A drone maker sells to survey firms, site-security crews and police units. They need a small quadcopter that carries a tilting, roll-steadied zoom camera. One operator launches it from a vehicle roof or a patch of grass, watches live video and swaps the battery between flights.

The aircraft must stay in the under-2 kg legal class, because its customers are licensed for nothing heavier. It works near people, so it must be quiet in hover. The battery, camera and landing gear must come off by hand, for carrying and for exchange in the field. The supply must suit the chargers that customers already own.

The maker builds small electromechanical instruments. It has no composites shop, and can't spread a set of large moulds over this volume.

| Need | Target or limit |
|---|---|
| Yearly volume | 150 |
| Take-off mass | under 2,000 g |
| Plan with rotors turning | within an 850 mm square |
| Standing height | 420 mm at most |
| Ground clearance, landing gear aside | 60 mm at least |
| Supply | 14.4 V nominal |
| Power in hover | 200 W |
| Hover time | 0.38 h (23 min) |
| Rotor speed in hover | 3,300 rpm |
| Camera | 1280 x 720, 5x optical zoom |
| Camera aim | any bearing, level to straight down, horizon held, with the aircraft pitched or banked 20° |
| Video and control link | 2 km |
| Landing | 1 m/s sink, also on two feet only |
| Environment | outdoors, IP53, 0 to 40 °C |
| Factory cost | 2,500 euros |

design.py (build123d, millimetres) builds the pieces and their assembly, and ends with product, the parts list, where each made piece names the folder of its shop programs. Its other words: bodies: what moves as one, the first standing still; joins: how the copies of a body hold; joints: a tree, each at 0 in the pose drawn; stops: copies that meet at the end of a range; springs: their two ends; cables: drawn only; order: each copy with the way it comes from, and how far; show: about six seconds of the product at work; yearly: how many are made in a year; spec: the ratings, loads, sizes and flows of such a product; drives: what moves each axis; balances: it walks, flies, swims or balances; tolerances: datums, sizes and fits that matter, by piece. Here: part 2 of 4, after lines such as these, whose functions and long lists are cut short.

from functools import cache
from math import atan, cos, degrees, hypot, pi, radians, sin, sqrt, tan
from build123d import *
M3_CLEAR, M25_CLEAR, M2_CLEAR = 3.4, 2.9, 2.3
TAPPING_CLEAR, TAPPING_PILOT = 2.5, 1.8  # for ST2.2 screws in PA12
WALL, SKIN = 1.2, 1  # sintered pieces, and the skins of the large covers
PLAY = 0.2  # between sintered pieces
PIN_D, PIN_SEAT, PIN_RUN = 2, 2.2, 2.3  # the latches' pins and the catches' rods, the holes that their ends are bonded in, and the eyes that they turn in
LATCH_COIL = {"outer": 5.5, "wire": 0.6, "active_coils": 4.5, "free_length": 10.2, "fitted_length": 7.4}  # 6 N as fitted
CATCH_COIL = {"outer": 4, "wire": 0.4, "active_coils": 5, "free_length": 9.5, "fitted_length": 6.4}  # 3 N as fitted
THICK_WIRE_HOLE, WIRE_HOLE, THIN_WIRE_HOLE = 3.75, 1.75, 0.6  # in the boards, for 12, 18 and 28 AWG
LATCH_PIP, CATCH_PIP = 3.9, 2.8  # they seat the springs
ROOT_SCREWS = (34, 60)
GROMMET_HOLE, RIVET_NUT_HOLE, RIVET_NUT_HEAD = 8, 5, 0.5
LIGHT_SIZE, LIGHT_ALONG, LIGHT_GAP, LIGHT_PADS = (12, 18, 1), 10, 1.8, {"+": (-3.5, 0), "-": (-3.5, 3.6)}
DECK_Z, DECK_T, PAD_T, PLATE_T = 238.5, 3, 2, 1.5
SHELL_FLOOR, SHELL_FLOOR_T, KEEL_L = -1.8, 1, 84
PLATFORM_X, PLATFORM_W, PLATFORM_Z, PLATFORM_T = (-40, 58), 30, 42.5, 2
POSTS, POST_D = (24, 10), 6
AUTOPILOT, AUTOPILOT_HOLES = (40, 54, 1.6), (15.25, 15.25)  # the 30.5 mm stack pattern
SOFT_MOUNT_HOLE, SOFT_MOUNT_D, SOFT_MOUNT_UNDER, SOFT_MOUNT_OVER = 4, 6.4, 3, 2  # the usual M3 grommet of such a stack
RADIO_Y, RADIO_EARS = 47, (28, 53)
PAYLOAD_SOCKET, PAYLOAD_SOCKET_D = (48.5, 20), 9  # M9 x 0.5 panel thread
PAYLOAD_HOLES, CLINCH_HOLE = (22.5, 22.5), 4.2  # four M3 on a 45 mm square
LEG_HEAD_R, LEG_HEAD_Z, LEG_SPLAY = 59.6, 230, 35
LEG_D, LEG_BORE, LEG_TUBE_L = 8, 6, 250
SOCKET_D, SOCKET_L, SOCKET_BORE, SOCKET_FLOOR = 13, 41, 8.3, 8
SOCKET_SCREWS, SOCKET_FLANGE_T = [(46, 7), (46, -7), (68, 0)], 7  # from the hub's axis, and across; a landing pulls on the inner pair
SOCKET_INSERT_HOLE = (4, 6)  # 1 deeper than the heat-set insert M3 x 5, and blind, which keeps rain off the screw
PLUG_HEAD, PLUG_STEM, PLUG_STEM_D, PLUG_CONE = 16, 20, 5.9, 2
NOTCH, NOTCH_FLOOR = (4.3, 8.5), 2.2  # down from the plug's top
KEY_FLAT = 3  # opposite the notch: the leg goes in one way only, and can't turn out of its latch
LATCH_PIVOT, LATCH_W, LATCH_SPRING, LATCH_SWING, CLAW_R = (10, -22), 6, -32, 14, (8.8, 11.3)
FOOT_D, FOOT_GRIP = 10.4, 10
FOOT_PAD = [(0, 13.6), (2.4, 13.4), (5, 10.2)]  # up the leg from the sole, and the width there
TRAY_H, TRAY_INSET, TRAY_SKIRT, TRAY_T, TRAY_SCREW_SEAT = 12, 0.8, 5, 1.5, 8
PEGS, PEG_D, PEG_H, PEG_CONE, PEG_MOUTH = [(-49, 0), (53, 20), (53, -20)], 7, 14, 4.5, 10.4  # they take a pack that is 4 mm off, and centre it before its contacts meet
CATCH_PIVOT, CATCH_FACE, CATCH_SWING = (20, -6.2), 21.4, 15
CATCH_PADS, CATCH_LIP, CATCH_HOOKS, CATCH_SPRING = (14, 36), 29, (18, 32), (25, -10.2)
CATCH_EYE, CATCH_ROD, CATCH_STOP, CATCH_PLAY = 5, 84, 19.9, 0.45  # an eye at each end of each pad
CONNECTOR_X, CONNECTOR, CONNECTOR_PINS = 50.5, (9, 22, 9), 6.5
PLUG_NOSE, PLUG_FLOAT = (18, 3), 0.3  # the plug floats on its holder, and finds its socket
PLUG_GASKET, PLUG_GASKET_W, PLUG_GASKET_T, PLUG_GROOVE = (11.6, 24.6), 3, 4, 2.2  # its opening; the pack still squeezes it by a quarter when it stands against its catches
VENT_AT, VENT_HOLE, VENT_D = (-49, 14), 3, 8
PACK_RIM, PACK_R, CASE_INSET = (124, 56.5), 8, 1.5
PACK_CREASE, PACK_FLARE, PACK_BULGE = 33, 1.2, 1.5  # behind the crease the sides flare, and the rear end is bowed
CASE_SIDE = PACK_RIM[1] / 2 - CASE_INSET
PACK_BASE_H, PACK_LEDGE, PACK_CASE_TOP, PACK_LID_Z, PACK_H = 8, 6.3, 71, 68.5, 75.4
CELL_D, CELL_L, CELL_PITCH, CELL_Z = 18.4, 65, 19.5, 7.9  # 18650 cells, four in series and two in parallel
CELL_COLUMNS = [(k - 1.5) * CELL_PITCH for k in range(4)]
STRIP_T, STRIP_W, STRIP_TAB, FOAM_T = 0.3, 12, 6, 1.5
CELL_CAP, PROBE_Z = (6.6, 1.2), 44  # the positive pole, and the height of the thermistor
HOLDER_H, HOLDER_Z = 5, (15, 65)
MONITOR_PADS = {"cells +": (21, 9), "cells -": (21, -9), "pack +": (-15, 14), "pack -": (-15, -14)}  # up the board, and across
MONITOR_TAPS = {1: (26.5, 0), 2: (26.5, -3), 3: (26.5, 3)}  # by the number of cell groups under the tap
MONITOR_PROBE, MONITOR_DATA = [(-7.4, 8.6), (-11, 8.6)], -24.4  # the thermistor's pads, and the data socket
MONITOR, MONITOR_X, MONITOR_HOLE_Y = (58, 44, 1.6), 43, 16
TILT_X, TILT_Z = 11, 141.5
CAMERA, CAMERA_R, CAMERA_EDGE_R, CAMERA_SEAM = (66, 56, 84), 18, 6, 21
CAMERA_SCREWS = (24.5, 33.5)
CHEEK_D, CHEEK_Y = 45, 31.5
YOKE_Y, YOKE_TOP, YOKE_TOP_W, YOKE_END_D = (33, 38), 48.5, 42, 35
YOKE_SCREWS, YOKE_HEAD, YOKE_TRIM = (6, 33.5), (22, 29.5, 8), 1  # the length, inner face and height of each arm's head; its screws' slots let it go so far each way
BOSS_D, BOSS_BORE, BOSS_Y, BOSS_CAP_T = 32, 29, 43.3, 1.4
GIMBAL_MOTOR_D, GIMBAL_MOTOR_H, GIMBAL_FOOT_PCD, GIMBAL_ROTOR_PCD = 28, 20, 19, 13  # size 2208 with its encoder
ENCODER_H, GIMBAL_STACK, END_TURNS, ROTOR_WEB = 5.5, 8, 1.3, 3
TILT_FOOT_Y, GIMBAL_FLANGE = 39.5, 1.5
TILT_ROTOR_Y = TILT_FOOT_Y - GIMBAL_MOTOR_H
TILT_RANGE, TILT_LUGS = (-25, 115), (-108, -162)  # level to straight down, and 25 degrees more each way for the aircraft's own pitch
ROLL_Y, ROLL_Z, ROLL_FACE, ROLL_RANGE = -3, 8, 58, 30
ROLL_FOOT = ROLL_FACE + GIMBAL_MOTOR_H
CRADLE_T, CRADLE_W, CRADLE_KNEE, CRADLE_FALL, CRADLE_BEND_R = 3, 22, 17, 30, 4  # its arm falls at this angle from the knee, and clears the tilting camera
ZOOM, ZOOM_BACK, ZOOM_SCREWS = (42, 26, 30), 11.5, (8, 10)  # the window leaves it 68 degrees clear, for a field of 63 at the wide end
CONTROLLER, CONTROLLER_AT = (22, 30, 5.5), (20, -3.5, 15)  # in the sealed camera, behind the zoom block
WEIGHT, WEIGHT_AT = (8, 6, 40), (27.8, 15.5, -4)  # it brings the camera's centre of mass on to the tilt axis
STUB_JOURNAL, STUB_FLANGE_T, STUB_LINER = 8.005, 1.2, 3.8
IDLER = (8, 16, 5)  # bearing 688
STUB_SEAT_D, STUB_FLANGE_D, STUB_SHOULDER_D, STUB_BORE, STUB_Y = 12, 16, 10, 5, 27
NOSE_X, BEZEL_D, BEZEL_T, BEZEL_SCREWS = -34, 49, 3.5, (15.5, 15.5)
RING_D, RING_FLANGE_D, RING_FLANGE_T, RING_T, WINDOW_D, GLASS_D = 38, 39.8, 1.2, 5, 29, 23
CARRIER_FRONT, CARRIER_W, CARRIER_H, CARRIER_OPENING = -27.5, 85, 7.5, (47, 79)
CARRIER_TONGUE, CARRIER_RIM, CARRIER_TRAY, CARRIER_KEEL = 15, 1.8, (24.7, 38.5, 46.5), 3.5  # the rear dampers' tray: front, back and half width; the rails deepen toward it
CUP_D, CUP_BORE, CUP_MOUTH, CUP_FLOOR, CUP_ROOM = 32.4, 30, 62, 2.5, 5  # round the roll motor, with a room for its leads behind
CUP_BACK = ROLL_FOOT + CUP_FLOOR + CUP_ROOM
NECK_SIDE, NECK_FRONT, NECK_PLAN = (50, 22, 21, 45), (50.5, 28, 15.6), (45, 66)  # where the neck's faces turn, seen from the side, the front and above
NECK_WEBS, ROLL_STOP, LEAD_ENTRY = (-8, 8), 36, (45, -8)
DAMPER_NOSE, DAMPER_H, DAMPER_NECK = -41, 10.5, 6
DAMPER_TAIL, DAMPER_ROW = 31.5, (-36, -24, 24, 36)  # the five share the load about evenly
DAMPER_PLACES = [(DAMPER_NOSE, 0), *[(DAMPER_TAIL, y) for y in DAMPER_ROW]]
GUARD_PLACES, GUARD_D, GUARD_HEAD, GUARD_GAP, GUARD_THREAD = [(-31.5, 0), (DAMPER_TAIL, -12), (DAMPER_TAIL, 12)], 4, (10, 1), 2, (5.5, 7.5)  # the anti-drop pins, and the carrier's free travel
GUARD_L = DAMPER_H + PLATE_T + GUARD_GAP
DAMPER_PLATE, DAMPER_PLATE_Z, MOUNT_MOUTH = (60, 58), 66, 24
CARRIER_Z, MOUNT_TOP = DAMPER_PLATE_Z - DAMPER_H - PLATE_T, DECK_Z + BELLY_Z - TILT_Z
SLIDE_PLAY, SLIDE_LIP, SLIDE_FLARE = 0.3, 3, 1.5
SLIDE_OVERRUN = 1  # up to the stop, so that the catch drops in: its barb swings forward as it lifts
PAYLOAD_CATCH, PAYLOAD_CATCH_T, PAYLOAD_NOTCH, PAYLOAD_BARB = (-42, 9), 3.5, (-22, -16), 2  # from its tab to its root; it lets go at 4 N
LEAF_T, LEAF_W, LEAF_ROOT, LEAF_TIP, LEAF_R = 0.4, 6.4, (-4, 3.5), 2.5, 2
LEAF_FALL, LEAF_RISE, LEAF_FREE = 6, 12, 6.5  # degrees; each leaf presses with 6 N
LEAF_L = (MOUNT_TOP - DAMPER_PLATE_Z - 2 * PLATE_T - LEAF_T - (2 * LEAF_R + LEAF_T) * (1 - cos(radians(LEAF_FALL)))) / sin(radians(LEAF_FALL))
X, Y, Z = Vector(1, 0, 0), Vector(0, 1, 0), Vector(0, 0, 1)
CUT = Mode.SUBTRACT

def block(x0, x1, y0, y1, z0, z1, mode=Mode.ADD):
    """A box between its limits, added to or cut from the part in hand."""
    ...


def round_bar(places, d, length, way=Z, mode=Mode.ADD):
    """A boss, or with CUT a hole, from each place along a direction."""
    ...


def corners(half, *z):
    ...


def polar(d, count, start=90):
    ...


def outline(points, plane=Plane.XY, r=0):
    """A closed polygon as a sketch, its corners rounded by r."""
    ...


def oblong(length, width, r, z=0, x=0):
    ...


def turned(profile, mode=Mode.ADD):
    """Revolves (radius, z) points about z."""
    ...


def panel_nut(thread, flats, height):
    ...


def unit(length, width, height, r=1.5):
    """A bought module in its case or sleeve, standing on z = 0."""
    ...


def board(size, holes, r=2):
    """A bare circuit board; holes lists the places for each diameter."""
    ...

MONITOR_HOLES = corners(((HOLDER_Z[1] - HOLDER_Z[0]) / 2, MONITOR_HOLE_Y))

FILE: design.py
def make_monitor_board():
    return board(MONITOR, {2.7: MONITOR_HOLES, THICK_WIRE_HOLE: MONITOR_PADS.values(), THIN_WIRE_HOLE: [*MONITOR_TAPS.values(), *MONITOR_PROBE]})


def make_light_board():
    return board(LIGHT_SIZE, {THIN_WIRE_HOLE: LIGHT_PADS.values()}, 1)


def make_radio():
    """Its feet and ears lead its heat into the deck"""
    with BuildPart() as radio:
        extrude(oblong(46, 28, 2, 2.2), 9)
        for s in (1, -1):
            block(s * 5, s * 13, -14, 14, 0, 2.2)
            block(s * 20, s * (RADIO_EARS[0] + 3.5), RADIO_EARS[1] - RADIO_Y - 3.5, RADIO_EARS[1] - RADIO_Y + 3.5, 0, 3)
            round_bar([(s * RADIO_EARS[0], RADIO_EARS[1] - RADIO_Y, 0)], M3_CLEAR, 3, Z, CUT)
        with Locations((0, 0, 11.2)), GridLocations(4, 0, 9, 1):
            Box(2, 28, 3, mode=CUT)
    return radio.part


def make_soft_mount():
    """z = 0 is the board's underside."""
    r, waist, top = SOFT_MOUNT_D / 2, SOFT_MOUNT_HOLE / 2, AUTOPILOT[2] + SOFT_MOUNT_OVER
    with BuildPart() as mount:
        turned([(1.5, -SOFT_MOUNT_UNDER), (r - 0.4, -SOFT_MOUNT_UNDER), (r, 0.4 - SOFT_MOUNT_UNDER), (r, 0), (waist, 0), (waist, AUTOPILOT[2]), (r, AUTOPILOT[2]), (r, top - 0.4), (r - 0.4, top), (1.5, top)])
    return mount.part


def make_payload_socket():
    """z = 0 is the underside of the hub's floor."""
    r = PAYLOAD_SOCKET_D / 2
    with BuildPart() as socket:
        turned([(0, 5), (3.3, 5), (3.3, -1.5), (r + 1.3, -1.5), (r + 1.3, 0), (r, 0), (r, 9), (0, 9)])
    return socket.part


def make_payload_nut():
    return panel_nut(PAYLOAD_SOCKET_D, 11, 2)


def make_payload_plug():
    with BuildPart() as plug:
        turned([(0, 5), (3, 5), (3.3, 4.7), (3.3, -1.5), (4.5, -1.5), (4.5, -10), (2.5, -14), (0, -14)])
    return plug.part


# ======== Legs

LEG_TILT = Rot(0, -LEG_SPLAY, 0)


def make_leg_socket():
    top, r = DECK_Z + SHELL_FLOOR - LEG_HEAD_Z, SOCKET_D / 2
    screws = [(x - LEG_HEAD_R, y, top) for x, y in SOCKET_SCREWS]
    (inner, wide, _), outer, under = screws[0], screws[2][0], top - SOCKET_FLANGE_T
    with BuildPart() as flange:
        half = [(inner - 4.6, wide + 4.6), (inner + 6, wide + 4.6), (outer + 5, 5.5)]
        extrude(outline(half + [(x, -y) for x, y in half[::-1]], Plane.XY.offset(under), 4), SOCKET_FLANGE_T, dir=Z)
        loft([oblong(16, 2 * wide + 3, 2, under, inner + 7), oblong(5, 5, 2, -20, 9.5)])  # gusset, also against a knock from the side
    with BuildPart() as inserts:
        round_bar(screws, *SOCKET_INSERT_HOLE, -Z)
    upright = Rot(0, LEG_SPLAY, 0)
    with BuildPart() as socket:
        round_bar([(0, 0, 3)], SOCKET_D, SOCKET_L + 3, -Z)
        fillet(socket.edges().sort_by(Axis.Z)[0], 1.2)
        add(upright * flange.part)
        block(0, r, -LATCH_W / 2 - PLAY, LATCH_W / 2 + PLAY, -SOCKET_L + 1.5, -6)
        with BuildSketch(Plane.XZ.offset(-7)) as cheek:
            Polygon((0, -8), (0, -33), (7, -31), (LATCH_PIVOT[0] + 3.4, LATCH_PIVOT[1] - 3), (LATCH_PIVOT[0] + 3.4, LATCH_PIVOT[1] + 3), (7, -8), align=None)
            fillet(cheek.vertices().filter_by(lambda v: v.X > 1), 2.5)
        extrude(amount=14)
        block(r, 20, -LATCH_W / 2 - PLAY, LATCH_W / 2 + PLAY, -SOCKET_L, -7, CUT)
        block(0, 20, -LATCH_W / 2 - PLAY, LATCH_W / 2 + PLAY, -17.2, -10, CUT)  # the claw's window
        round_bar([(r, 0, LATCH_SPRING)], LATCH_PIP, 2, X)
        turned([(0, -SOCKET_FLOOR), (SOCKET_BORE / 2, -SOCKET_FLOOR), (SOCKET_BORE / 2, -SOCKET_L + 0.5), (SOCKET_BORE / 2 + 0.5, -SOCKET_L), (0, -SOCKET_L)], CUT)
        key, end = -KEY_FLAT - (SOCKET_BORE - LEG_D) / 2, PLAY - SOCKET_FLOOR - PLUG_HEAD
        extrude(outline([(key, -SOCKET_FLOOR), (key, end + 1), (key - 1, end), (key - 1, -SOCKET_FLOOR)], Plane.XZ), 3, both=True)  # meets the plug's flat
        round_bar([(LATCH_PIVOT[0], -10, LATCH_PIVOT[1])], PIN_SEAT, 20, Y, CUT)
        add(upright * inserts.part, mode=CUT)
    return socket.part


def make_leg_latch():
    """A rocker about its pin: the thumb presses the tail, and the claw leaves the plug's notch."""
    rest = SOCKET_D / 2 - LATCH_PIVOT[0]
    seat = rest + LATCH_COIL["fitted_length"]
    at = lambda r, angle: (-r * sin(radians(angle)), r * cos(radians(angle)))
    with BuildPart() as latch:
        with BuildSketch(Plane.XZ):
            Circle(3)
            with BuildLine():  # the claw is an arc about the pin, so a pull on the leg doesn't open it
                ThreePointArc(at(CLAW_R[1], 41.5), at(CLAW_R[1], 20), at(CLAW_R[1], 0))
                Polyline(at(CLAW_R[1], 0), (2.6, 9), (2.6, 0), (rest + 0.7, 0), (rest, 3.6), (rest, 4.6), at(CLAW_R[0], 22))
                ThreePointArc(at(CLAW_R[0], 22), at(CLAW_R[0], 32), at(CLAW_R[0], 41.5))
                Line(at(CLAW_R[0], 41.5), at(CLAW_R[1], 41.5))
            make_face()
            with BuildLine():  # tail
                Polyline((0, 0), (0.5, -3.5), (seat, -6), (seat, -13), (0.6, -17), (2, -18))
                ThreePointArc((2, -18), (seat + 2.8, -9), (2.6, 0.5))
                Line((2.6, 0.5), (0, 0))
            make_face()
            with Locations((4.6, 7)):  # eye for a lanyard
                Circle(3.5)
                Circle(1.7, mode=CUT)
            Circle(PIN_RUN / 2, mode=CUT)
        extrude(amount=LATCH_W / 2, both=True)
        round_bar([(seat, 0, LATCH_SPRING - LATCH_PIVOT[1])], LATCH_PIP, 1.2, -X)
    return latch.part


def make_leg_plug():
    """z = 0 is its top"""
    r, stem, end = LEG_D / 2, PLUG_STEM_D / 2, -PLUG_HEAD - PLUG_STEM
    with BuildPart() as plug:
        turned([(0, 0), (r - PLUG_CONE, 0), (r, -PLUG_CONE - 0.5), (r, -PLUG_HEAD), (stem, -PLUG_HEAD), (stem, end + 0.5), (stem - 0.5, end), (0, end)])
        block(NOTCH_FLOOR, LEG_D, -LEG_D, LEG_D, -NOTCH[1], -NOTCH[0], CUT)
        block(-KEY_FLAT, -LEG_D, -LEG_D, LEG_D, -PLUG_HEAD, 0, CUT)
    return plug.part


def make_leg_tube():
    with BuildPart() as tube:
        with BuildSketch():
            Circle(LEG_D / 2)
            Circle(LEG_BORE / 2, mode=CUT)
        extrude(amount=-LEG_TUBE_L)
    return tube.part


LEG_END = SOCKET_FLOOR + PLUG_HEAD + LEG_TUBE_L
FOOT_SOLE = LEG_HEAD_Z / cos(radians(LEG_SPLAY)) - LEG_END
SOLE_PLANE = Plane(origin=(0, 0, -FOOT_SOLE), z_dir=(sin(radians(LEG_SPLAY)), 0, cos(radians(LEG_SPLAY))))


def foot_body():
    """A collar on the tube, flaring into a flat pad."""
    with BuildPart() as body:
        turned([(0, FOOT_GRIP), (FOOT_D / 2 - 0.7, FOOT_GRIP), (FOOT_D / 2 - 0.2, FOOT_GRIP - 1), (FOOT_D / 2, 2.5), (FOOT_D / 2 + 0.4, -15), (0, -15)])
        split(bisect_by=SOLE_PLANE, keep=Keep.TOP)
        for rise, width in FOOT_PAD:
            with BuildSketch(Plane(origin=SOLE_PLANE.origin + rise * Z, x_dir=Y, z_dir=SOLE_PLANE.z_dir)):
                Ellipse(width / 2, width / 2 / cos(radians(LEG_SPLAY)))
        loft(ruled=True)
    return body.part


def make_foot():
    """z = 0 is the tube's end. It is bonded on in a jig that takes the plug by its flat, so that the sole lies flat on the ground."""
    with BuildPart() as foot:
        add(foot_body())
        round_bar([(0, 0, 0)], LEG_D + 0.04, FOOT_GRIP, Z, CUT)
    return foot.part


def coil(outer, wire, fitted_length, **_):
    with BuildPart() as spring:
        with BuildSketch():
            Circle(outer / 2)
            Circle(outer / 2 - wire, mode=CUT)
        extrude(amount=fitted_length)
    return spring.part


def make_latch_spring():
    return coil(**LATCH_COIL)


def make_catch_spring():
    return coil(**CATCH_COIL)


# ======== Battery

CATCH_SPRINGS = [s * CATCH_SPRING[0] for s in (1, -1)]
CELLS = [(x, s * CELL_PITCH / 2) for x in CELL_COLUMNS for s in (1, -1)]


def pack_plan(inset, z=0):
    """The plan of the pack's rim, inset."""
    length, side = PACK_RIM[0] / 2 - inset, PACK_RIM[1] / 2 - inset
    with BuildSketch(Plane.XY.offset(z)) as plan:
        with BuildLine():
            half = [(-length, side), (PACK_CREASE, side), (length, side + PACK_FLARE)]
            Polyline(*[(x, -y) for x, y in half[::-1]], *half)
            ThreePointArc(half[2], (length + PACK_BULGE, 0), (length, -half[2][1]))
        make_face()
        fillet(plan.vertices().filter_by(lambda v: abs(v.X) > PACK_CREASE + 1), PACK_R - inset)
    return plan.sketch


def gasket_plan(x=0):
    with BuildSketch() as plan, Locations((x, 0)):
        RectangleRounded(*(v + 2 * PLUG_GASKET_W for v in PLUG_GASKET), 1.5 + PLUG_GASKET_W)
        RectangleRounded(*PLUG_GASKET, 1.5, mode=CUT)
    return plan.sketch


def make_plug_gasket():
    """Keeps rain from the battery's contacts, and the rattle out of its catches. Drawn before the pack squeezes it"""
    with BuildPart() as gasket:
        extrude(gasket_plan(), PLUG_GASKET_T)
    return gasket.part


def make_battery_tray():
    length, middle = PLATFORM_X[1] - PLATFORM_X[0], sum(PLATFORM_X) / 2
    (py, pz), inner, outer = CATCH_PIVOT, CATCH_PADS[0] - 0.3, CATCH_PADS[1] + 0.3
    with BuildPart() as tray:
        extrude(pack_plan(TRAY_INSET), TRAY_SKIRT, dir=-Z)
        extrude(pack_plan(TRAY_INSET + WALL, -TRAY_T), TRAY_SKIRT, dir=-Z, mode=CUT)
        extrude(oblong(length, PLATFORM_W, 3, 0, middle), -TRAY_H)
        extrude(oblong(length - 2 * WALL, PLATFORM_W - 2 * WALL, 2, -TRAY_T, middle), -TRAY_H, mode=CUT)
        round_bar(corners(POSTS, 0), 8.6, TRAY_H, -Z)
        with Locations(*corners(POSTS, 0)):
            CounterBoreHole(M3_CLEAR / 2, 3.1, TRAY_SCREW_SEAT, TRAY_H)
        extrude(oblong(*(v + 2 * (PLUG_GASKET_W + WALL) for v in PLUG_GASKET), 4, 0, CONNECTOR_X), -PLUG_GROOVE - WALL)
        round_bar([(*p, 0) for p in PEGS], PEG_D + 3, PLUG_GROOVE + WALL, -Z)
        extrude(gasket_plan(CONNECTOR_X), -PLUG_GROOVE, mode=CUT)
        extrude(oblong(CONNECTOR[0] + 2 * PLUG_FLOAT, PLUG_NOSE[0] + 2 * PLUG_FLOAT, 1, 0, CONNECTOR_X), -TRAY_H, mode=CUT)
        extrude(oblong(*(v + 2 * PLUG_FLOAT for v in CONNECTOR[:2]), 1, PLUG_FLOAT - PLUG_NOSE[1], CONNECTOR_X), -TRAY_H, mode=CUT)  # holds the plug down by its shoulders
        round_bar([(*p, 0) for p in PEGS], PEG_D, PEG_H - PEG_CONE)
        with Locations(*[(*p, PEG_H - PEG_CONE / 2) for p in PEGS]):
            Cone(PEG_D / 2, 1, PEG_CONE)
        for s in (1, -1):
            for x0, x1 in ((-CATCH_ROD / 2, -outer), (-inner, inner), (outer, CATCH_ROD / 2)):  # lugs on both sides of each pad
                round_bar([(x0, s * py, pz)], 4.6, x1 - x0, X)
                block(x0, x1, s * (py - 2.3), s * (py + 2.3), pz, 0)
            round_bar([(-CATCH_ROD / 2, s * py, pz)], PIN_SEAT, CATCH_ROD, X, CUT)
            round_bar([(x, s * PLATFORM_W / 2, CATCH_SPRING[1]) for x in CATCH_SPRINGS], CATCH_PIP, 2, s * Y)
            for e in (1, -1):  # the hook rests on its slot's inner edge, and the pinched pad on two stops beside its spring
                block(e * (CATCH_HOOKS[0] - 0.4), e * (CATCH_HOOKS[1] + 0.4), s * CATCH_FACE, s * (CATCH_FACE + 4.1), -TRAY_T, 0, CUT)
                for side in (1, -1):
                    block(e * CATCH_SPRING[0] + side * 2.6, e * CATCH_SPRING[0] + side * 5.6, s * (PLATFORM_W / 2 - WALL), s * CATCH_STOP, -TRAY_H, 2 - TRAY_H)
    return tray.part


def make_battery_catch():
    """A rocker about its pin, along x: pinching the pads swings the hooks outward."""
    face, ledge = CATCH_FACE - CATCH_PIVOT[0], WALL + CATCH_PLAY - CATCH_PIVOT[1]
    lip = CATCH_LIP - CATCH_PIVOT[0]
    with BuildPart() as catch:
        block(-CATCH_PADS[1], CATCH_PADS[1], 2.6, 4.4, -2.2, 3.6)
        for s in (1, -1):
            hook = [(face, -2.2), (face + 2, -2.2), (face + 2, ledge + 3.1), (face + 0.7, ledge + 3.1), (0, ledge + 0.6), (0, ledge), (face, ledge)]
            extrude(outline(hook, Plane.YZ.offset(s * sum(CATCH_HOOKS) / 2)), (CATCH_HOOKS[1] - CATCH_HOOKS[0]) / 2, both=True)
            extrude(outline([(face, -1), (face, -6.2), (4.4, -6.2), (lip, -3.9), (lip, -2.1), (4.4, -1)], Plane.YZ.offset(s * sum(CATCH_PADS) / 2), 0.5), (CATCH_PADS[1] - CATCH_PADS[0]) / 2, both=True)
            for x in (CATCH_PADS[0], CATCH_PADS[1] - CATCH_EYE):
                round_bar([(s * x, 0, 0)], 5, CATCH_EYE, s * X)
                block(s * x, s * (x + CATCH_EYE), 0, 3, -2.2, 2.2)
        round_bar([(x, face, CATCH_SPRING[1] - CATCH_PIVOT[1]) for x in CATCH_SPRINGS], CATCH_PIP, 1.2, -Y)
        round_bar([(-CATCH_ROD / 2, 0, 0)], PIN_RUN, CATCH_ROD, X, CUT)
    return catch.part


def make_battery_base():
    seat, floor = CASE_INSET - PLAY, CELL_Z - STRIP_T - FOAM_T
    side = CASE_SIDE + PLAY
    with BuildPart() as base:
        extrude(pack_plan(0), PACK_BASE_H, dir=Z)
        fillet(base.edges().group_by(Axis.Z)[0], 1)
        chamfer(base.edges().group_by(Axis.Z)[-1], 0.5)
        extrude(pack_plan(seat, PACK_LEDGE), PACK_BASE_H, dir=Z, mode=CUT)
        extrude(pack_plan(seat, WALL), PACK_LEDGE - 2 * WALL, dir=Z, mode=CUT)
        extrude(pack_plan(seat + 2, WALL), PACK_BASE_H, dir=Z, mode=CUT)
        for x in CELL_COLUMNS:  # ribs under the cells
            block(x - 0.6, x + 0.6, -18.5, 18.5, WALL, floor)
        for s in (1, -1):
            block(-38, 38, s * CELL_PITCH / 2 - 0.6, s * CELL_PITCH / 2 + 0.6, WALL, floor)
            for e in (1, -1):  # a closed well for each hook
                x0, x1 = e * (CATCH_HOOKS[0] - 0.6), e * (CATCH_HOOKS[1] + 0.6)
                block(x0 - e, x1 + e, s * 18.4, s * (side + 0.5), WALL, floor)
                block(x0, x1, s * 19.4, s * side, WALL, PACK_LEDGE - WALL, CUT)
                block(x0, x1, s * (CATCH_FACE - PLAY), s * side, 0, WALL, CUT)
        bore = PEG_D + 2 * PLAY
        round_bar([(*p, WALL) for p in PEGS], bore + 1 + 2 * WALL, PEG_H + 0.5)
        with BuildSketch():  # closed wells for the tray's pegs: one round, one long, one wide
            with Locations(PEGS[0]):
                Circle(bore / 2)
            with Locations(PEGS[1]):
                SlotOverall(bore + 1, bore)
            with Locations(PEGS[2]):
                Circle(bore / 2 + 0.5)
        extrude(amount=PEG_H + 0.5, mode=CUT)
        with Locations(*[(*p, 1) for p in PEGS]):
            Cone(PEG_MOUTH / 2, PEG_MOUTH / 2 - 2, 2, mode=CUT)
        round_bar([(*VENT_AT, 0)], VENT_HOLE, WALL, Z, CUT)  # the pack breathes through a membrane
        extrude(oblong(CONNECTOR[0] + 3, CONNECTOR[1] + 3, 1.5, WALL, CONNECTOR_X), CONNECTOR[2])
        extrude(oblong(CONNECTOR[0] + PLAY, CONNECTOR[1] + PLAY, 1, 0, CONNECTOR_X), CONNECTOR[2], mode=CUT)
        extrude(oblong(CONNECTOR[0] - 2, CONNECTOR[1] - 2, 1, 0, CONNECTOR_X), 2 * CONNECTOR[2], mode=CUT)
    return base.part


def make_battery_vent():
    with BuildPart() as vent:
        round_bar([(0, 0, 0)], VENT_D, 0.3)
    return vent.part


def make_battery_case():
    with BuildPart() as case:
        with BuildSketch():
            add(pack_plan(CASE_INSET))
            add(pack_plan(CASE_INSET + SKIN), mode=CUT)
            with Locations(*corners((CELL_PITCH + 2 + PLAY + 0.6, CASE_SIDE - SKIN - 1))):  # ribs that locate the cell holders
                Rectangle(1.2, 2.5)
        extrude(amount=PACK_CASE_TOP - PACK_LEDGE, dir=Z)
    return case.part


def make_battery_lid():
    """z = 0 is its lower edge."""
    height, seat = PACK_H - PACK_LID_Z, PACK_CASE_TOP - PACK_LID_Z
    with BuildPart() as lid:
        extrude(pack_plan(WALL, seat), height - seat, dir=Z)
        fillet(lid.edges().group_by(Axis.Z)[-1], 3)
        extrude(pack_plan(0), seat + 1.2, dir=Z)
        chamfer(lid.edges().group_by(Axis.Z)[0], 0.5)
        extrude(pack_plan(CASE_INSET - PLAY), seat, dir=Z, mode=CUT)
        extrude(pack_plan(CASE_INSET + 1.8), height - WALL, dir=Z, mode=CUT)
    return lid.part


def make_cell():
    r, cap, shoulder = CELL_D / 2, CELL_CAP[0] / 2, CELL_L - CELL_CAP[1]
    with BuildPart() as cell:
        turned([(0, 0), (r - 0.4, 0), (r, 0.5), (r, shoulder - 0.5), (r - 0.4, shoulder), (cap, shoulder), (cap, CELL_L), (0, CELL_L)])
    return cell.part


def make_insulating_ring():
    """Keeps the strip off the can's rim, round the positive pole"""
    return sleeve(CELL_CAP[0] + 1.4, CELL_D - 0.8, 0, 0.3)


def make_thermistor():
    """Bedded on a cell, about whose axis it is drawn, where the pack is warmest"""
    with BuildPart() as probe:
        extrude(oblong(3, 3.6, 0.8, -4, CELL_D / 2 + 0.7), 8)
        Cylinder(CELL_D / 2 + 0.02, 8, mode=CUT)
    return probe.part


def make_cell_holder():
    """Spaces the cells and carries the monitor board"""
    side = CASE_SIDE - SKIN - PLAY
    with BuildPart() as holder:
        with BuildSketch():
            with Locations(*CELLS):
                Circle(CELL_D / 2 + 1.3)
            with GridLocations(2 * CELL_PITCH, 2 * side - 11, 2, 2):
                Rectangle(4, 11)
            with Locations(*[(MONITOR_X - 5, s * MONITOR_HOLE_Y) for s in (1, -1)]):
                Rectangle(10, 5.6)
            with Locations(*CELLS):
                Circle(CELL_D / 2 + 0.1, mode=CUT)
        extrude(amount=HOLDER_H / 2, both=True)
        round_bar([(MONITOR_X, s * MONITOR_HOLE_Y, 0) for s in (1, -1)], TAPPING_PILOT, 5.3, -X, CUT)
    return holder.part


def make_bridge_strip():
    """Joins two pairs of cells in series"""
    with BuildPart() as strip:
        with BuildSketch():
            RectangleRounded(CELL_PITCH + STRIP_W, CELL_PITCH + STRIP_W, 3)
            Circle(3, mode=CUT)
        extrude(amount=STRIP_T)
    return strip.part


def make_end_strip():
    """Its one tab points away from the other pole's lead"""
    with BuildPart() as strip:
        with BuildSketch(), Locations((0, STRIP_TAB / 2)):
            RectangleRounded(STRIP_W, CELL_PITCH + STRIP_W + STRIP_TAB, 3)
        extrude(amount=STRIP_T)
    return strip.part


def make_cell_pad():
    with BuildPart() as pad:
        extrude(oblong(4 * CELL_PITCH - 2, 2 * CELL_PITCH - 3, 4), FOAM_T)
    return pad.part


def make_battery_plug():
    """z = 0 is its mating face."""
    with BuildPart() as plug:
        extrude(oblong(CONNECTOR[0], PLUG_NOSE[0], 1), -PLUG_NOSE[1])
        extrude(oblong(*CONNECTOR[:2], 1, -PLUG_NOSE[1]), PLUG_NOSE[1] - CONNECTOR[2])
        round_bar([(0, s * CONNECTOR_PINS, 0) for s in (1, -1)], 3.5, 6.5)
        block(0.5, 2.5, -2.8, 2.8, 0, 5)  # the key, with the data contacts
    return plug.part


def make_battery_socket():
    with BuildPart() as socket:
        extrude(oblong(*CONNECTOR[:2], 1), CONNECTOR[2])
        round_bar([(0, s * CONNECTOR_PINS, 0) for s in (1, -1)], 3.5, 7, Z, CUT)
        block(0.3, 2.7, -3, 3, 0, 5.5, CUT)
    return socket.part


# ======== Gimbal and camera

GIMBAL_FOOT_HOLES, GIMBAL_ROTOR_HOLES = polar(GIMBAL_FOOT_PCD, 3), polar(GIMBAL_ROTOR_PCD, 3)
MOUNT_SCREWS = [(x - TILT_X, y) for x, y in corners(PAYLOAD_HOLES)]
YOKE_LEAD = [(15.5, YOKE_TOP + 1), (13, 14), (8, 7)]  # the groove for the leads, x and z
YOKE_LEAD_Y = YOKE_Y[0] + 2.2

def make_payload_mount():
    """The damper plate slides in from the rear, under two leaf springs and up to a stop, and a springy catch drops into its notch"""
    front, rim, mouth = -DAMPER_PLATE[0] / 2, DAMPER_PLATE[1] / 2, MOUNT_MOUTH
    edge, seat, roof, under = rim + SLIDE_PLAY, DAMPER_PLATE_Z, DAMPER_PLATE_Z + PLATE_T + SLIDE_PLAY, MOUNT_TOP - PLATE_T
    nose, side, low = MOUNT_SCREWS[-1][0] - 5, edge + 2, seat - 2
    (tab, root), (first, last) = PAYLOAD_CATCH, PAYLOAD_NOTCH
    inner, outer, high = side + 0.7, side + 0.7 + PAYLOAD_CATCH_T, under - 0.7
    with BuildPart() as mount:
        block(nose, mouth, -side, side, under, MOUNT_TOP)
        extrude(oblong(mouth - nose - 12, 34, 6, under, (nose + mouth) / 2), PLATE_T, mode=CUT)
        for s in (1, -1):
            block(front - 3, mouth, s * (rim - SLIDE_LIP), s * side, low, under)
            for e in (1, -1):  # ribs that keep the leaf straight
                y, x = s * PAYLOAD_HOLES[1] + e * (LEAF_W / 2 + PLAY), MOUNT_SCREWS[0][0]
                block(x - LEAF_ROOT[1], x - LEAF_ROOT[0], y, y + e * WALL, under - 0.5, under)
        block(front - SLIDE_OVERRUN, mouth, -edge, edge, seat, roof, CUT)
        extrude(outline([(mouth, seat - SLIDE_FLARE), (mouth - 3, seat), (mouth - 3, roof), (mouth, roof + SLIDE_FLARE)], Plane.XZ), edge, both=True, mode=CUT)
        window = [(last + 1, under), (last + 1, low), (first, low), (first, seat - 0.8), (first - 2, seat), (first - 2, roof), (first, roof), (first, under)]
        extrude(outline(window, Plane.XZ.offset(SLIDE_LIP - rim)), side, dir=Y, mode=CUT)
        block(root, root + 6, side, outer, low, MOUNT_TOP)
        block(tab, root, inner, outer, low, high)  # the catch
        block(tab, tab + 10, inner, outer, low, MOUNT_TOP + 5.5)  # its tab, for a thumb from the front
        barb = [(first + 1.3, inner), (first + 0.45, rim - PAYLOAD_BARB), (first + 2, rim - PAYLOAD_BARB), (last + 0.5, rim + 0.6), (last + 0.5, inner)]
        extrude(outline(barb, Plane.XY.offset(low)), high - low, dir=Z)  # undercut, so that a jolt draws it in
        block(first - 4, first + 2, side, outer + 5.2, under, MOUNT_TOP)  # stops the catch before it is overstrained
        block(first - 4, first + 2, outer + 3.4, outer + 5.2, low + 1, under)
        round_bar([(*p, under) for p in MOUNT_SCREWS], M3_CLEAR, PLATE_T, Z, CUT)
        round_bar([(-TILT_X, s * ROOT_SCREWS[0], under - 0.5) for s in (1, -1)], 6.6, 3, Z, CUT)  # clears the belly plate's screws
    return mount.part


def make_payload_spring():
    """Presses the damper plate on the mount's lips, as in a camera's shoe. The origin is its screw, on the mount's underside"""
    with BuildPart() as leaf:
        with BuildSketch(Plane.XZ):
            with BuildLine():
                root = Line(*[(x, -LEAF_T / 2) for x in LEAF_ROOT])
                knee = JernArc(root @ 1, root % 1, LEAF_R + LEAF_T / 2, -LEAF_FALL)
                leg = PolarLine(knee @ 1, LEAF_L, -LEAF_FALL)
                heel = JernArc(leg @ 1, leg % 1, LEAF_R + LEAF_T / 2, LEAF_FALL + LEAF_RISE)
                PolarLine(heel @ 1, LEAF_TIP, LEAF_RISE)
            trace(line_width=LEAF_T)
        extrude(amount=LEAF_W / 2, both=True)
        round_bar([(0, 0, 0)], M3_CLEAR, 1, -Z, CUT)
    return leaf.part


def make_damper_plate():
    """Its tail is too wide for the mount, so the plate goes in one way round only."""
    front, rim = -DAMPER_PLATE[0] / 2, DAMPER_PLATE[1] / 2
    start, end, wide = MOUNT_MOUTH + 1, DAMPER_TAIL + 6, DAMPER_ROW[-1] + 6
    first, last = PAYLOAD_NOTCH
    tail = [(end, wide - 3), (end - 3, wide), (start + 3, wide), (start, wide - 3), (start, rim)]
    notch = [(last, rim), (last, rim - PAYLOAD_BARB - 0.3), (first, rim - PAYLOAD_BARB - 0.3), (first + 0.4, rim)]
    lead_in = [(front + 3, rim), (front, rim - 1.5)]
    with BuildPart() as plate:
        with BuildSketch():
            Polygon(*tail, *notch, *lead_in, *[(x, -y) for x, y in (tail + lead_in)[::-1]], align=None)
            with Locations(((DAMPER_NOSE + front) / 2, 0)):
                SlotCenterToCenter(front - DAMPER_NOSE, 13)
            RectangleRounded(CARRIER_OPENING[0], 44, 3, mode=CUT)  # the cradle's corners rise into it
            with Locations(*DAMPER_PLACES):
                Circle(DAMPER_NECK / 2, mode=CUT)
            with Locations(*GUARD_PLACES):
                Circle(M2_CLEAR / 2, mode=CUT)
        extrude(amount=PLATE_T)
    return plate.part


def make_anti_drop_pin():
    """Hangs from the damper plate, clear of the carrier, and catches it on its head before a damper can tear. z = 0 is its top"""
    r, (head, thick), (thread, depth), core = GUARD_D / 2, GUARD_HEAD, GUARD_THREAD, 0.8
    with BuildPart() as pin:
        turned([(1, 0), (r - 0.2, 0), (r, -0.2), (r, -GUARD_L), (head / 2, -GUARD_L), (head / 2, -GUARD_L - thick), (0, -GUARD_L - thick),
                (0, -depth - core * tan(radians(20))), (core, -depth), (core, -thread), (1, -thread)])
    return pin.part


def damper(tail):
    """z = 0 is the top of the lower plate. The tail is for pulling its button through."""
    neck, top = DAMPER_NECK / 2, DAMPER_H + PLATE_T
    with BuildPart() as ball:
        turned([(0, -PLATE_T - 1.8), (2.5, -PLATE_T - 1.8), (4.2, -PLATE_T - 0.7), (4.2, -PLATE_T), (neck, -PLATE_T), (neck, 0), (4.5, 0), (4.5, 1), (3.8, 1.6), (3.8, DAMPER_H - 1.6), (4.5, DAMPER_H - 1),
                (4.5, DAMPER_H), (neck, DAMPER_H), (neck, top), (4.2, top), (4.2, top + 0.7), (2.5, top + 1.8), (0, top + 1.8)])
        with BuildSketch(Plane.XZ):
            with BuildLine():
                ThreePointArc((3.5, 1.4), (5.8, DAMPER_H / 2), (3.5, DAMPER_H - 1.4))
                Line((3.5, DAMPER_H - 1.4), (3.5, 1.4))
            make_face()
        revolve(axis=Axis.Z)
        round_bar([(0, 0, 0)], 3.6, top + 2, Z, CUT)
        if tail:
            round_bar([(0, 0, -PLATE_T)], 1.5, 11, -Z)
            with Locations((0, 0, -PLATE_T - 11.5)):
                Sphere(1.3)
    return ball.part


def make_damper():
    return damper(True)


def make_trimmed_damper():
    return damper(False)


def neck_body(inset):
    """The carrier's neck, inset from its skin. It spreads from the roll motor's cup to the whole width of the dampers' tray"""
    (_, start, wide), top = CARRIER_TRAY, CARRIER_Z + CARRIER_H
    (crest, nape, throat, chin), (shoulder, waist, slim), (broad, narrow) = NECK_SIDE, NECK_FRONT, NECK_PLAN
    side = [(start, top), (crest, top), (CUP_BACK, ROLL_Z + nape), (CUP_BACK, ROLL_Z), (CUP_MOUTH, ROLL_Z), (CUP_MOUTH, ROLL_Z + throat), (start, chin)]
    front = [p for s in (1, -1) for p in [(s * wide, top + 2), (s * wide, shoulder), (ROLL_Y + s * slim, waist), (ROLL_Y + s * slim, ROLL_Z - 2)][::s]]
    plan = [p for s in (1, -1) for p in [(start - 2, s * wide), (broad, s * wide), (narrow, ROLL_Y + s * slim), (CUP_BACK + 2, ROLL_Y + s * slim)][::s]]
    with BuildPart() as neck:
        for points, plane, mode in ((side, Plane.XZ, Mode.ADD), (front, Plane.YZ, Mode.INTERSECT), (plan, Plane.XY, Mode.INTERSECT)):
            with BuildSketch(plane):
                add(outline(points))
                offset(amount=-inset, kind=Kind.INTERSECTION)
            extrude(amount=2 * CUP_BACK, both=True, mode=mode)
    return neck.part


def make_gimbal_carrier():
    """A frame on the dampers, within which the cradle rolls. A closed neck carries the roll motor's cup, and the payload's lead runs inside it."""
    (start, end, wide), half, floor, top = CARRIER_TRAY, CARRIER_W / 2, CARRIER_Z + PLATE_T, CARRIER_Z + CARRIER_H
    on_axis = lambda x, y=0, z=0: (x, ROLL_Y + y, ROLL_Z + z)

    def tongue(inset, z):
        with BuildSketch(Plane.XY.offset(z)) as plan, Locations((DAMPER_NOSE, 0)):
            Circle(CARRIER_TONGUE / 2 - inset)
            Rectangle(CARRIER_FRONT - DAMPER_NOSE, CARRIER_TONGUE - 2 * inset, align=(Align.MIN, Align.CENTER))
        return plan.sketch

    with BuildPart() as room:
        add(neck_body(SKIN))
        round_bar([on_axis(CUP_MOUTH)], CUP_D, CUP_BACK - CUP_MOUTH, X, CUT)
        for y in NECK_WEBS:
            block(start, CUP_BACK, ROLL_Y + y - SKIN / 2, ROLL_Y + y + SKIN / 2, ROLL_Z, top, CUT)
    with BuildPart() as carrier:
        with BuildSketch(Plane.XY.offset(CARRIER_Z - CARRIER_KEEL)) as plan:
            rail = [(CARRIER_FRONT, half), (0, half), (start, wide), (end, wide)]
            add(outline(rail[::-1] + [(x, -y) for x, y in rail]))
            fillet(plan.vertices().group_by(Axis.X)[0], 6)
            RectangleRounded(*CARRIER_OPENING, 3, mode=CUT)
        extrude(amount=CARRIER_H + CARRIER_KEEL)
        extrude(outline([(CARRIER_FRONT, CARRIER_Z), (-12, CARRIER_Z), (start, CARRIER_Z - CARRIER_KEEL), (CARRIER_FRONT, CARRIER_Z - CARRIER_KEEL)], Plane.XZ), wide, both=True, mode=CUT)
        block(CARRIER_FRONT, end, -CARRIER_OPENING[1] / 2, CARRIER_OPENING[1] / 2, 0, CARRIER_Z, CUT)
        for z0, z1 in ((0, CARRIER_Z), (floor, top)):
            block(start, end, 3 - wide, wide - 3, z0, z1, CUT)
        extrude(tongue(0, CARRIER_Z), PLATE_T + CARRIER_RIM)
        extrude(tongue(WALL, floor), CARRIER_RIM, mode=CUT)
        rib = [(DAMPER_NOSE, floor), (DAMPER_NOSE, floor + CARRIER_RIM), (CARRIER_FRONT, top), (CARRIER_FRONT, floor)]
        for s in (1, -1):
            extrude(outline(rib, Plane.XZ.offset(s * (CARRIER_TONGUE - WALL) / 2)), WALL / 2, both=True)
        add(neck_body(0))
        round_bar([on_axis(CUP_MOUTH)], CUP_D, CUP_BACK - CUP_MOUTH, X)
        add(room.part, mode=CUT)
        ear = (CUP_BORE / 2 * cos(radians(ROLL_STOP)) - CRADLE_W / 2) / sin(radians(ROLL_STOP))
        for s in (1, -1):  # the cradle's edges meet these ears 6 degrees past the roll's range
            block(ROLL_FACE - CRADLE_T, CUP_MOUTH + 6, ROLL_Y + s * CUP_BORE / 2, ROLL_Y + s * (CUP_BORE / 2 + 2.5), ROLL_Z - 4, ROLL_Z + ear)
        round_bar([on_axis(CUP_MOUTH)], CUP_BORE, ROLL_FOOT - CUP_MOUTH, X, CUT)
        round_bar([on_axis(CUP_BACK)], BOSS_BORE, CUP_ROOM, -X, CUT)
        round_bar([on_axis(ROLL_FOOT, y, -z) for y, z in GIMBAL_FOOT_HOLES], M2_CLEAR, CUP_FLOOR, X, CUT)
        with BuildSketch(Plane.YZ.offset(ROLL_FOOT)), Locations((ROLL_Y, ROLL_Z + 3.5)):  # the leads' ways: to the motor and its hollow shaft, up the neck, and out
            SlotCenterToCenter(7, 5, rotation=90)
        extrude(amount=CUP_FLOOR, mode=CUT)
        block(ROLL_FOOT + CUP_FLOOR, CUP_BACK - SKIN, ROLL_Y - 3, ROLL_Y + 3, ROLL_Z, ROLL_Z + CUP_D / 2 + 1, CUT)
        round_bar([(*LEAD_ENTRY, top)], 3, 2 * SKIN, -Z, CUT)
        round_bar([on_axis(CUP_MOUTH, s * 11.5, 15.8) for s in (1, -1)], 4.4, 2 * SKIN, X, CUT)  # they let the powder out, and drain it
        round_bar([(end, y, CARRIER_Z - 4) for y in (-24, 0, 24)], 5, 2 * SKIN, X, CUT)
        round_bar([(*p, CARRIER_Z) for p in DAMPER_PLACES], DAMPER_NECK, PLATE_T, Z, CUT)
        round_bar([(*p, CARRIER_Z) for p in GUARD_PLACES], GUARD_D + 2 * GUARD_GAP, PLATE_T, Z, CUT)
    return carrier.part


CRADLE_TOP = YOKE_TOP + CRADLE_T
CRADLE_ELBOW = CRADLE_TOP - (ROLL_FACE - CRADLE_KNEE) * tan(radians(CRADLE_FALL))
CRADLE_SCREWS = [(ROLL_FACE - CRADLE_T, ROLL_Y + y, ROLL_Z - z) for y, z in GIMBAL_ROTOR_HOLES]


def bridge_plan(end):
    """The cradle's bridge, and its arm as far as x = end. The yoke slides in the slots, to trim the balance in roll."""
    with BuildSketch() as plan:
        RectangleRounded(YOKE_HEAD[0], 2 * YOKE_Y[1], 2)
        with Locations((0, ROLL_Y)):
            Rectangle(end, CRADLE_W, align=(Align.MIN, Align.CENTER))
        fillet(plan.vertices().filter_by(lambda v: abs(v.X - YOKE_HEAD[0] / 2) < 0.01 and abs(v.Y) < CRADLE_W), 3)
        with Locations(*corners(YOKE_SCREWS)):
            SlotCenterToCenter(2 * YOKE_TRIM, TAPPING_CLEAR, rotation=90, mode=CUT)
        with Locations((-1, -20), (-1, 18)):
            SlotOverall(18, 10, rotation=90, mode=CUT)
    return plan.sketch


def make_roll_cradle():
    """One bent plate: it bridges the yoke's arms, and reaches down behind the camera to the roll motor"""
    flat = CRADLE_KNEE - (CRADLE_BEND_R + CRADLE_T) * tan(radians(CRADLE_FALL / 2))
    inset = lambda angle: CRADLE_T / 2 * tan(radians(angle / 2))
    middle = ROLL_FACE - CRADLE_T / 2
    with BuildPart() as cradle:
        with BuildSketch(Plane.XZ.offset(-ROLL_Y)):
            with BuildLine():
                FilletPolyline((0, CRADLE_TOP - CRADLE_T / 2), (CRADLE_KNEE - inset(CRADLE_FALL), CRADLE_TOP - CRADLE_T / 2), (middle, CRADLE_ELBOW - inset(90 - CRADLE_FALL)), (middle, ROLL_Z),
                               radius=CRADLE_BEND_R + CRADLE_T / 2)
            trace(line_width=CRADLE_T)
        extrude(amount=CRADLE_W / 2, both=True)
        block(-flat, flat, -YOKE_Y[1], YOKE_Y[1], YOKE_TOP, CRADLE_TOP, CUT)
        with BuildSketch(Plane.XY.offset(YOKE_TOP)):
            add(bridge_plan(flat))
        extrude(amount=CRADLE_T)
        round_bar([(ROLL_FACE, ROLL_Y, ROLL_Z)], CRADLE_W, CRADLE_T, -X)
        round_bar([(ROLL_FACE, ROLL_Y, ROLL_Z)], STUB_BORE, CRADLE_T, -X, CUT)
        round_bar(CRADLE_SCREWS, M2_CLEAR, CRADLE_T, X, CUT)
    return cradle.part


def yoke_arm():
    """The arm on the +y side, with its hollow boss."""
    inner, outer = YOKE_Y
    r = YOKE_END_D / 2
    with BuildPart() as arm:
        with BuildSketch(Plane.XZ.offset(-inner)):
            Circle(r)
            Polygon((-r, 0), (r, 0), (YOKE_TOP_W / 2, YOKE_TOP), (-YOKE_TOP_W / 2, YOKE_TOP), align=None)
        extrude(amount=inner - outer)
        fillet(arm.faces().sort_by(Axis.Y)[-1].edges().filter_by(lambda e: e.center().Z < YOKE_TOP - 1), 1.5)
        block(-YOKE_HEAD[0] / 2, YOKE_HEAD[0] / 2, YOKE_HEAD[1], inner, YOKE_TOP - YOKE_HEAD[2], YOKE_TOP)
        extrude(outline([(-8.5, 12), (8.5, 12), (9.5, 39.5), (-9.5, 39.5)], Plane.XZ, 2.5), -2 * outer, mode=CUT)
        round_bar([(0, inner, 0)], BOSS_D, BOSS_Y - inner, Y)
        round_bar([(0, inner, 0)], BOSS_BORE, BOSS_Y, Y, CUT)
        round_bar([(s * YOKE_SCREWS[0], YOKE_SCREWS[1], YOKE_TOP) for s in (1, -1)], TAPPING_PILOT, 7.5, -Z, CUT)
    return arm.part


def make_yoke_motor_arm():
    with BuildPart() as arm:
        add(mirror(yoke_arm(), Plane.XZ, mode=Mode.PRIVATE))
        round_bar([(0, -TILT_FOOT_Y, 0)], BOSS_BORE + 1, GIMBAL_FLANGE, -Y)
        round_bar([(x, -TILT_FOOT_Y, z) for x, z in GIMBAL_FOOT_HOLES], M2_CLEAR, 3, -Y, CUT)
        with BuildSketch(Plane.XZ.offset(TILT_FOOT_Y)), Locations((0, -3.5)):  # the motor's leads turn here into its hollow shaft
            SlotCenterToCenter(7, 4.4, rotation=90)
        extrude(amount=GIMBAL_FLANGE, mode=CUT)
    return arm.part


def make_yoke_idler_arm():
    inner, outer = YOKE_Y
    with BuildPart() as arm:
        add(yoke_arm())
        groove = [(x - 2, z + 1) for x, z in YOKE_LEAD] + [(x + 2, z - 0.8) for x, z in YOKE_LEAD[::-1]]
        extrude(outline(groove, Plane.XZ.offset(-inner)), inner - outer + WALL, dir=-Y, mode=CUT)
        round_bar([(0, inner, 0)], BOSS_BORE + 1, 1, Y)
        round_bar([(0, inner, 0)], IDLER[1] + 4, IDLER[2] + 1, Y)
        round_bar([(0, inner, 0)], IDLER[1] + PLAY, IDLER[2], Y, CUT)
        round_bar([(0, inner, 0)], IDLER[1] - 2, 10, Y, CUT)
    return arm.part


def make_boss_cap():
    with BuildPart() as cap:
        round_bar([(0, 0, 0)], BOSS_D, BOSS_CAP_T)
        fillet(cap.edges().sort_by(Axis.Z)[-1], 1)
        round_bar([(0, 0, 0)], BOSS_BORE - PLAY, 1.8, -Z)
        round_bar([(0, 0, 0)], BOSS_BORE - 2.2, 1.8, -Z, CUT)
    return cap.part


@cache
def camera_body(inset):
    length, width, height = (v - 2 * inset for v in CAMERA)
    with BuildPart() as body:
        with BuildSketch(Plane.XZ):
            RectangleRounded(length, height, CAMERA_R - inset)
        extrude(amount=width / 2, both=True)
        fillet(body.edges().filter_by(lambda e: abs(e.center().Y) > width / 2 - 0.1), CAMERA_EDGE_R - inset)
        round_bar([(0, inset - CHEEK_Y, 0)], CHEEK_D - 2 * inset, 2 * (CHEEK_Y - inset), Y)
        if not inset:
            fillet(body.edges().filter_by(lambda e: abs(e.center().Y) > CHEEK_Y - 0.1), 1.5)
    return body.part


def make_camera_shell():
    half = CAMERA[0] / 2
    bezel_screws, zoom_screws = [(NOSE_X, y, z) for y, z in corners(BEZEL_SCREWS)], [(ZOOM_BACK, y, z) for y, z in corners(ZOOM_SCREWS)]
    with BuildPart() as room:
        add(camera_body(SKIN))
        round_bar([(x, CAMERA_SEAM, z) for x, z in corners(CAMERA_SCREWS)], 7.6, 9, -Y, CUT)
        round_bar(bezel_screws, 6.4, 5, X, CUT)
        round_bar(zoom_screws, 6.4, half, X, CUT)  # posts and ribs for the zoom block, and the controller's shelf on them
        shelf = CONTROLLER_AT[2]
        for s in (1, -1):
            block(ZOOM_BACK + 5, half, s * ZOOM_SCREWS[0] - SKIN / 2, s * ZOOM_SCREWS[0] + SKIN / 2, -ZOOM_SCREWS[1], shelf, CUT)
        block(ZOOM_BACK + 2, half, -CAMERA[1], ZOOM_SCREWS[0] + 3, shelf - SKIN, shelf, CUT)
        x, y, z = WEIGHT_AT  # the balance weight's pocket, open toward the cover
        block(x - WEIGHT[0] / 2 - PLAY - SKIN, half, y - WEIGHT[1] / 2 - SKIN, y + 1, z - WEIGHT[2] / 2 - PLAY - SKIN, z + 10, CUT)
        round_bar([(0, GIMBAL_FLANGE - TILT_ROTOR_Y, 0)], GIMBAL_MOTOR_D + 1.5 + 2 * WALL, CHEEK_Y, -Y, CUT)
    with BuildPart() as shell:
        add(camera_body(0))
        round_bar([(NOSE_X, 0, 0)], BEZEL_D - 1, 2, X)
        add(room.part, mode=CUT)
        block(-CAMERA[0], CAMERA[0], CAMERA_SEAM, CAMERA[1], -CAMERA[2], CAMERA[2], CUT)
        round_bar([(NOSE_X, 0, 0)], WINDOW_D, 4, X, CUT)
        round_bar(bezel_screws, 3, 4, X, CUT)  # heat-set inserts
        round_bar([(0, -TILT_ROTOR_Y, 0)], GIMBAL_MOTOR_D + 1.5, CHEEK_Y, -Y, CUT)
        round_bar([(0, -TILT_ROTOR_Y, 0)], 4.4, GIMBAL_FLANGE, Y, CUT)
        block(x - WEIGHT[0] / 2 - PLAY, half - SKIN, y - WEIGHT[1] / 2, CAMERA_SEAM, z - WEIGHT[2] / 2 - PLAY, z + WEIGHT[2] / 2, CUT)
        round_bar([(x, -TILT_ROTOR_Y, z) for x, z in GIMBAL_ROTOR_HOLES], M2_CLEAR, 3, Y, CUT)
        with Locations(*[Plane(origin=(half, y, z), z_dir=X).location for _, y, z in zoom_screws]):
            CounterBoreHole(M2_CLEAR / 2, 2.2, half - ZOOM_BACK - GIMBAL_FLANGE, half - ZOOM_BACK)
        round_bar([(x, CAMERA_SEAM, z) for x, z in corners(CAMERA_SCREWS)], TAPPING_PILOT, 6, -Y, CUT)
    return shell.part


COVER_SCREW_SEAT = CAMERA_SEAM + 1.8


def make_camera_cover():
    screws = [(x, CAMERA_SEAM, z) for x, z in corners(CAMERA_SCREWS)]
    with BuildPart() as room:
        add(camera_body(SKIN))
        round_bar(screws, 7.6, 10, Y, CUT)
        round_bar([(0, STUB_Y, 0)], STUB_FLANGE_D + 1, 10, Y, CUT)
    with BuildPart() as cover:
        add(camera_body(0))
        add(room.part, mode=CUT)
        block(-CAMERA[0], CAMERA[0], CAMERA_SEAM, -CAMERA[1], -CAMERA[2], CAMERA[2], CUT)
        for s in (1, -1):  # tongues that centre it in the shell
            x, z = CAMERA[0] / 2 - SKIN - PLAY, CAMERA[2] / 2 - SKIN - PLAY
            block(-10, 10, CAMERA_SEAM - 2, CAMERA_SEAM + 4, s * (z - 1), s * z)
            block(s * (x - 1), s * x, CAMERA_SEAM - 2, CAMERA_SEAM + 4, -8, 8)
        round_bar([(20 * cos(radians(a)), CHEEK_Y - 0.5, 20 * sin(radians(a))) for a in TILT_LUGS], 3, 4, Y)  # tilt stops against the yoke
        round_bar([(0, STUB_Y, 0)], STUB_SEAT_D + PLAY, 10, Y, CUT)
        round_bar(screws, TAPPING_CLEAR, 10, Y, CUT)
        round_bar([(x, COVER_SCREW_SEAT, z) for x, _, z in screws], 4.7, 10, Y, CUT)
    return cover.part


def make_idler_stub():
    """The camera's hollow trunnion. z = 0 is its flange's face on the cover"""
    seat, shoulder = CHEEK_Y - STUB_Y, YOKE_Y[0] - STUB_Y
    end, journal, bore = shoulder + IDLER[2], STUB_JOURNAL / 2, STUB_BORE / 2
    with BuildPart() as stub:
        turned([(bore, -STUB_FLANGE_T), (STUB_FLANGE_D / 2, -STUB_FLANGE_T), (STUB_FLANGE_D / 2, 0), (STUB_SEAT_D / 2, 0), (STUB_SEAT_D / 2, seat - 0.4), (STUB_SEAT_D / 2 - 0.4, seat), (STUB_SHOULDER_D / 2, seat),
                (STUB_SHOULDER_D / 2, shoulder), (journal, shoulder), (journal, end - 0.4), (journal - 0.4, end), (bore, end)])
    return stub.part


def make_balance_weight():
    """Cut to the length at which the camera rests at any tilt"""
    with BuildPart() as weight:
        Box(*WEIGHT)
    return weight.part


def cable_bush(length):
    """Keeps the camera's leads off the metal. z = 0 is its flange's face."""
    r = STUB_BORE / 2 - 0.05
    with BuildPart() as bush:
        turned([(STUB_LINER / 2, -0.8), (r + 1, -0.8), (r + 1, 0), (r, 0), (r, length), (STUB_LINER / 2, length)])
    return bush.part


def make_trunnion_bush():
    return cable_bush(STUB_FLANGE_T + YOKE_Y[0] - STUB_Y + IDLER[2] + 0.3)


def make_cradle_bush():
    return cable_bush(CRADLE_T - 0.3)


def make_bezel():
    r, bore, recess = BEZEL_D / 2, RING_D / 2 + 0.1, RING_FLANGE_D / 2 + 0.1
    with BuildPart() as bezel:
        turned([(recess, 0), (r, 0), (r, BEZEL_T - 0.5), (r - 0.5, BEZEL_T), (bore, BEZEL_T), (bore, RING_FLANGE_T), (recess, RING_FLANGE_T)])
        round_bar(corners(BEZEL_SCREWS, 0), 2.2, BEZEL_T, Z, CUT)
    return bezel.part


def make_window_ring():
    r, seat = RING_D / 2, (WINDOW_D + PLAY) / 2
    with BuildPart() as ring:
        turned([(seat - 1.5, 0), (RING_FLANGE_D / 2, 0), (RING_FLANGE_D / 2, RING_FLANGE_T), (r, RING_FLANGE_T), (r, RING_T - 0.6), (r - 0.6, RING_T), (seat, RING_T), (seat, 1), (seat - 1.5, 1)])
    return ring.part


def make_window_mount():
    r = GLASS_D / 2
    with BuildPart() as mount:
        turned([(r, 0), (WINDOW_D / 2, 0), (WINDOW_D / 2, 3.6), (r + 0.8, 3.6), (r, 3)])
    return mount.part


def make_window():
    with BuildPart() as glass:
        round_bar([(0, 0, 1.2)], GLASS_D, 1.6)
    return glass.part


def make_gimbal_motor_stator():
    """z = 0 is its foot, which holds the encoder."""
    r, low, top = GIMBAL_MOTOR_D / 2, ENCODER_H + 0.5, GIMBAL_MOTOR_H - ROTOR_WEB
    stack = (low + END_TURNS, low + END_TURNS + GIMBAL_STACK)
    high = stack[1] + END_TURNS
    with BuildPart() as stator:
        turned([(3, 0), (r, 0), (r, ENCODER_H), (5, ENCODER_H), (5, low), (10, low), (10, stack[0]), (11, stack[0]), (11, stack[1]), (10, stack[1]), (10, high), (4.5, high), (4.5, top), (3, top)])
        round_bar([(*p, 0) for p in GIMBAL_FOOT_HOLES], 2, 4.2, Z, CUT)
    return stator.part


def make_gimbal_motor_rotor():
    r, skirt, web = GIMBAL_MOTOR_D / 2, ENCODER_H + 0.4, GIMBAL_MOTOR_H - ROTOR_WEB
    with BuildPart() as rotor:
        turned([(2, 0.5), (2.98, 0.5), (2.98, web), (11.3, web), (11.3, skirt), (r, skirt), (r, GIMBAL_MOTOR_H - 0.5), (r - 0.5, GIMBAL_MOTOR_H), (2, GIMBAL_MOTOR_H)])
        round_bar([(*p, GIMBAL_MOTOR_H) for p in GIMBAL_ROTOR_HOLES], 2, ROTOR_WEB, -Z, CUT)
    return rotor.part


def make_zoom_block():
    front = ZOOM_BACK - ZOOM[0]
    with BuildPart() as zoom:
        with BuildSketch(Plane.YZ.offset(ZOOM_BACK)):
            RectangleRounded(*ZOOM[1:], 3)
        extrude(amount=12 - ZOOM[0])
        round_bar([(front, 0, 0)], 24, 12, X)
        round_bar([(front, 0, 0)], 19, 1.5, X, CUT)
        round_bar([(ZOOM_BACK, y, z) for y, z in corners(ZOOM_SCREWS)], 2, 4, -X, CUT)
    return zoom.part


def make_inertial_sensor():
    return unit(12, 10, 2.5, 1)


def make_gimbal_controller():
    return unit(*CONTROLLER)


# ======== Standard parts

def socket_screw(d, length, head, height, key, button):
    with BuildPart() as screw:
        with BuildSketch(Plane.XZ):
            with BuildLine():
                Polyline((head / 2, 0.25 if button else 0.9 * height), (head / 2, 0), (d / 2, 0), (d / 2, 0.12 * d - length), (0.38 * d, -length), (0, -length), (0, height), (0.42 * head if not button else 0.24 * head, height))
                if button:
                    RadiusArc((0.24 * head, height), (head / 2, 0.25), 0.55 * head)
                else:
                    Line((0.42 * head, height), (head / 2, 0.9 * height))
            make_face()
        revolve(axis=Axis.Z)
        with BuildSketch(Plane.XY.offset(height)):
            RegularPolygon(key / 2, 6, major_radius=False)
        extrude(amount=-0.55 * height, mode=CUT)
    return screw.part


@cache
def cap_screw(d, length):
    """ISO 4762"""
    return socket_screw(d, length, *{2: (3.8, 2, 1.5), 3: (5.5, 3, 2.5)}[d], False)


@cache
def button_screw(d, length):
    """ISO 7380"""
    return socket_screw(d, length, *{2.5: (4.7, 1.4, 1.5), 3: (5.7, 1.65, 2)}[d], True)


@cache
def tapping_screw(length=6.5):
    """ST2.2, pan head"""
    with BuildPart() as screw:
        turned([(0, -length), (0.2, -length), (1.1, 1.8 - length), (1.1, 0), (2.1, 0), (2.1, 1.05), (1.4, 1.8), (0, 1.8)])
        for w, h in ((1.1, 0.25), (0.25, 1.1)):
            block(-w, w, -h, h, 0.9, 2, CUT)
    return screw.part


@cache
def sleeve(bore, outside, z0, z1):
    """An insert or a bearing's ring."""
    with BuildPart() as ring:
        turned([(bore / 2, z0), (outside / 2, z0), (outside / 2, z1), (bore / 2, z1)])
    return ring.part


@cache
def dowel(length):
    """ISO 2338, or a length of ground rod"""
    with BuildPart() as pin:
        Cylinder(PIN_D / 2, length, align=(Align.CENTER, Align.CENTER, Align.MIN))
        chamfer(pin.edges().filter_by(GeomType.CIRCLE), 0.2)
    return pin.part


def make_clinch_nut():
    with BuildPart() as nut:
        turned([(1.5, -0.9), (CLINCH_HOLE / 2, -0.9), (CLINCH_HOLE / 2, 0), (3.15, 0), (3.15, 1.5), (1.5, 1.5)])
    return nut.part


def make_rivet_nut():
    with BuildPart() as nut:
        turned([(1.5, RIVET_NUT_HEAD), (3.5, RIVET_NUT_HEAD), (3.5, 0), (RIVET_NUT_HOLE / 2, 0), (RIVET_NUT_HOLE / 2, -6.5), (1.5, -6.5)])
    return nut.part
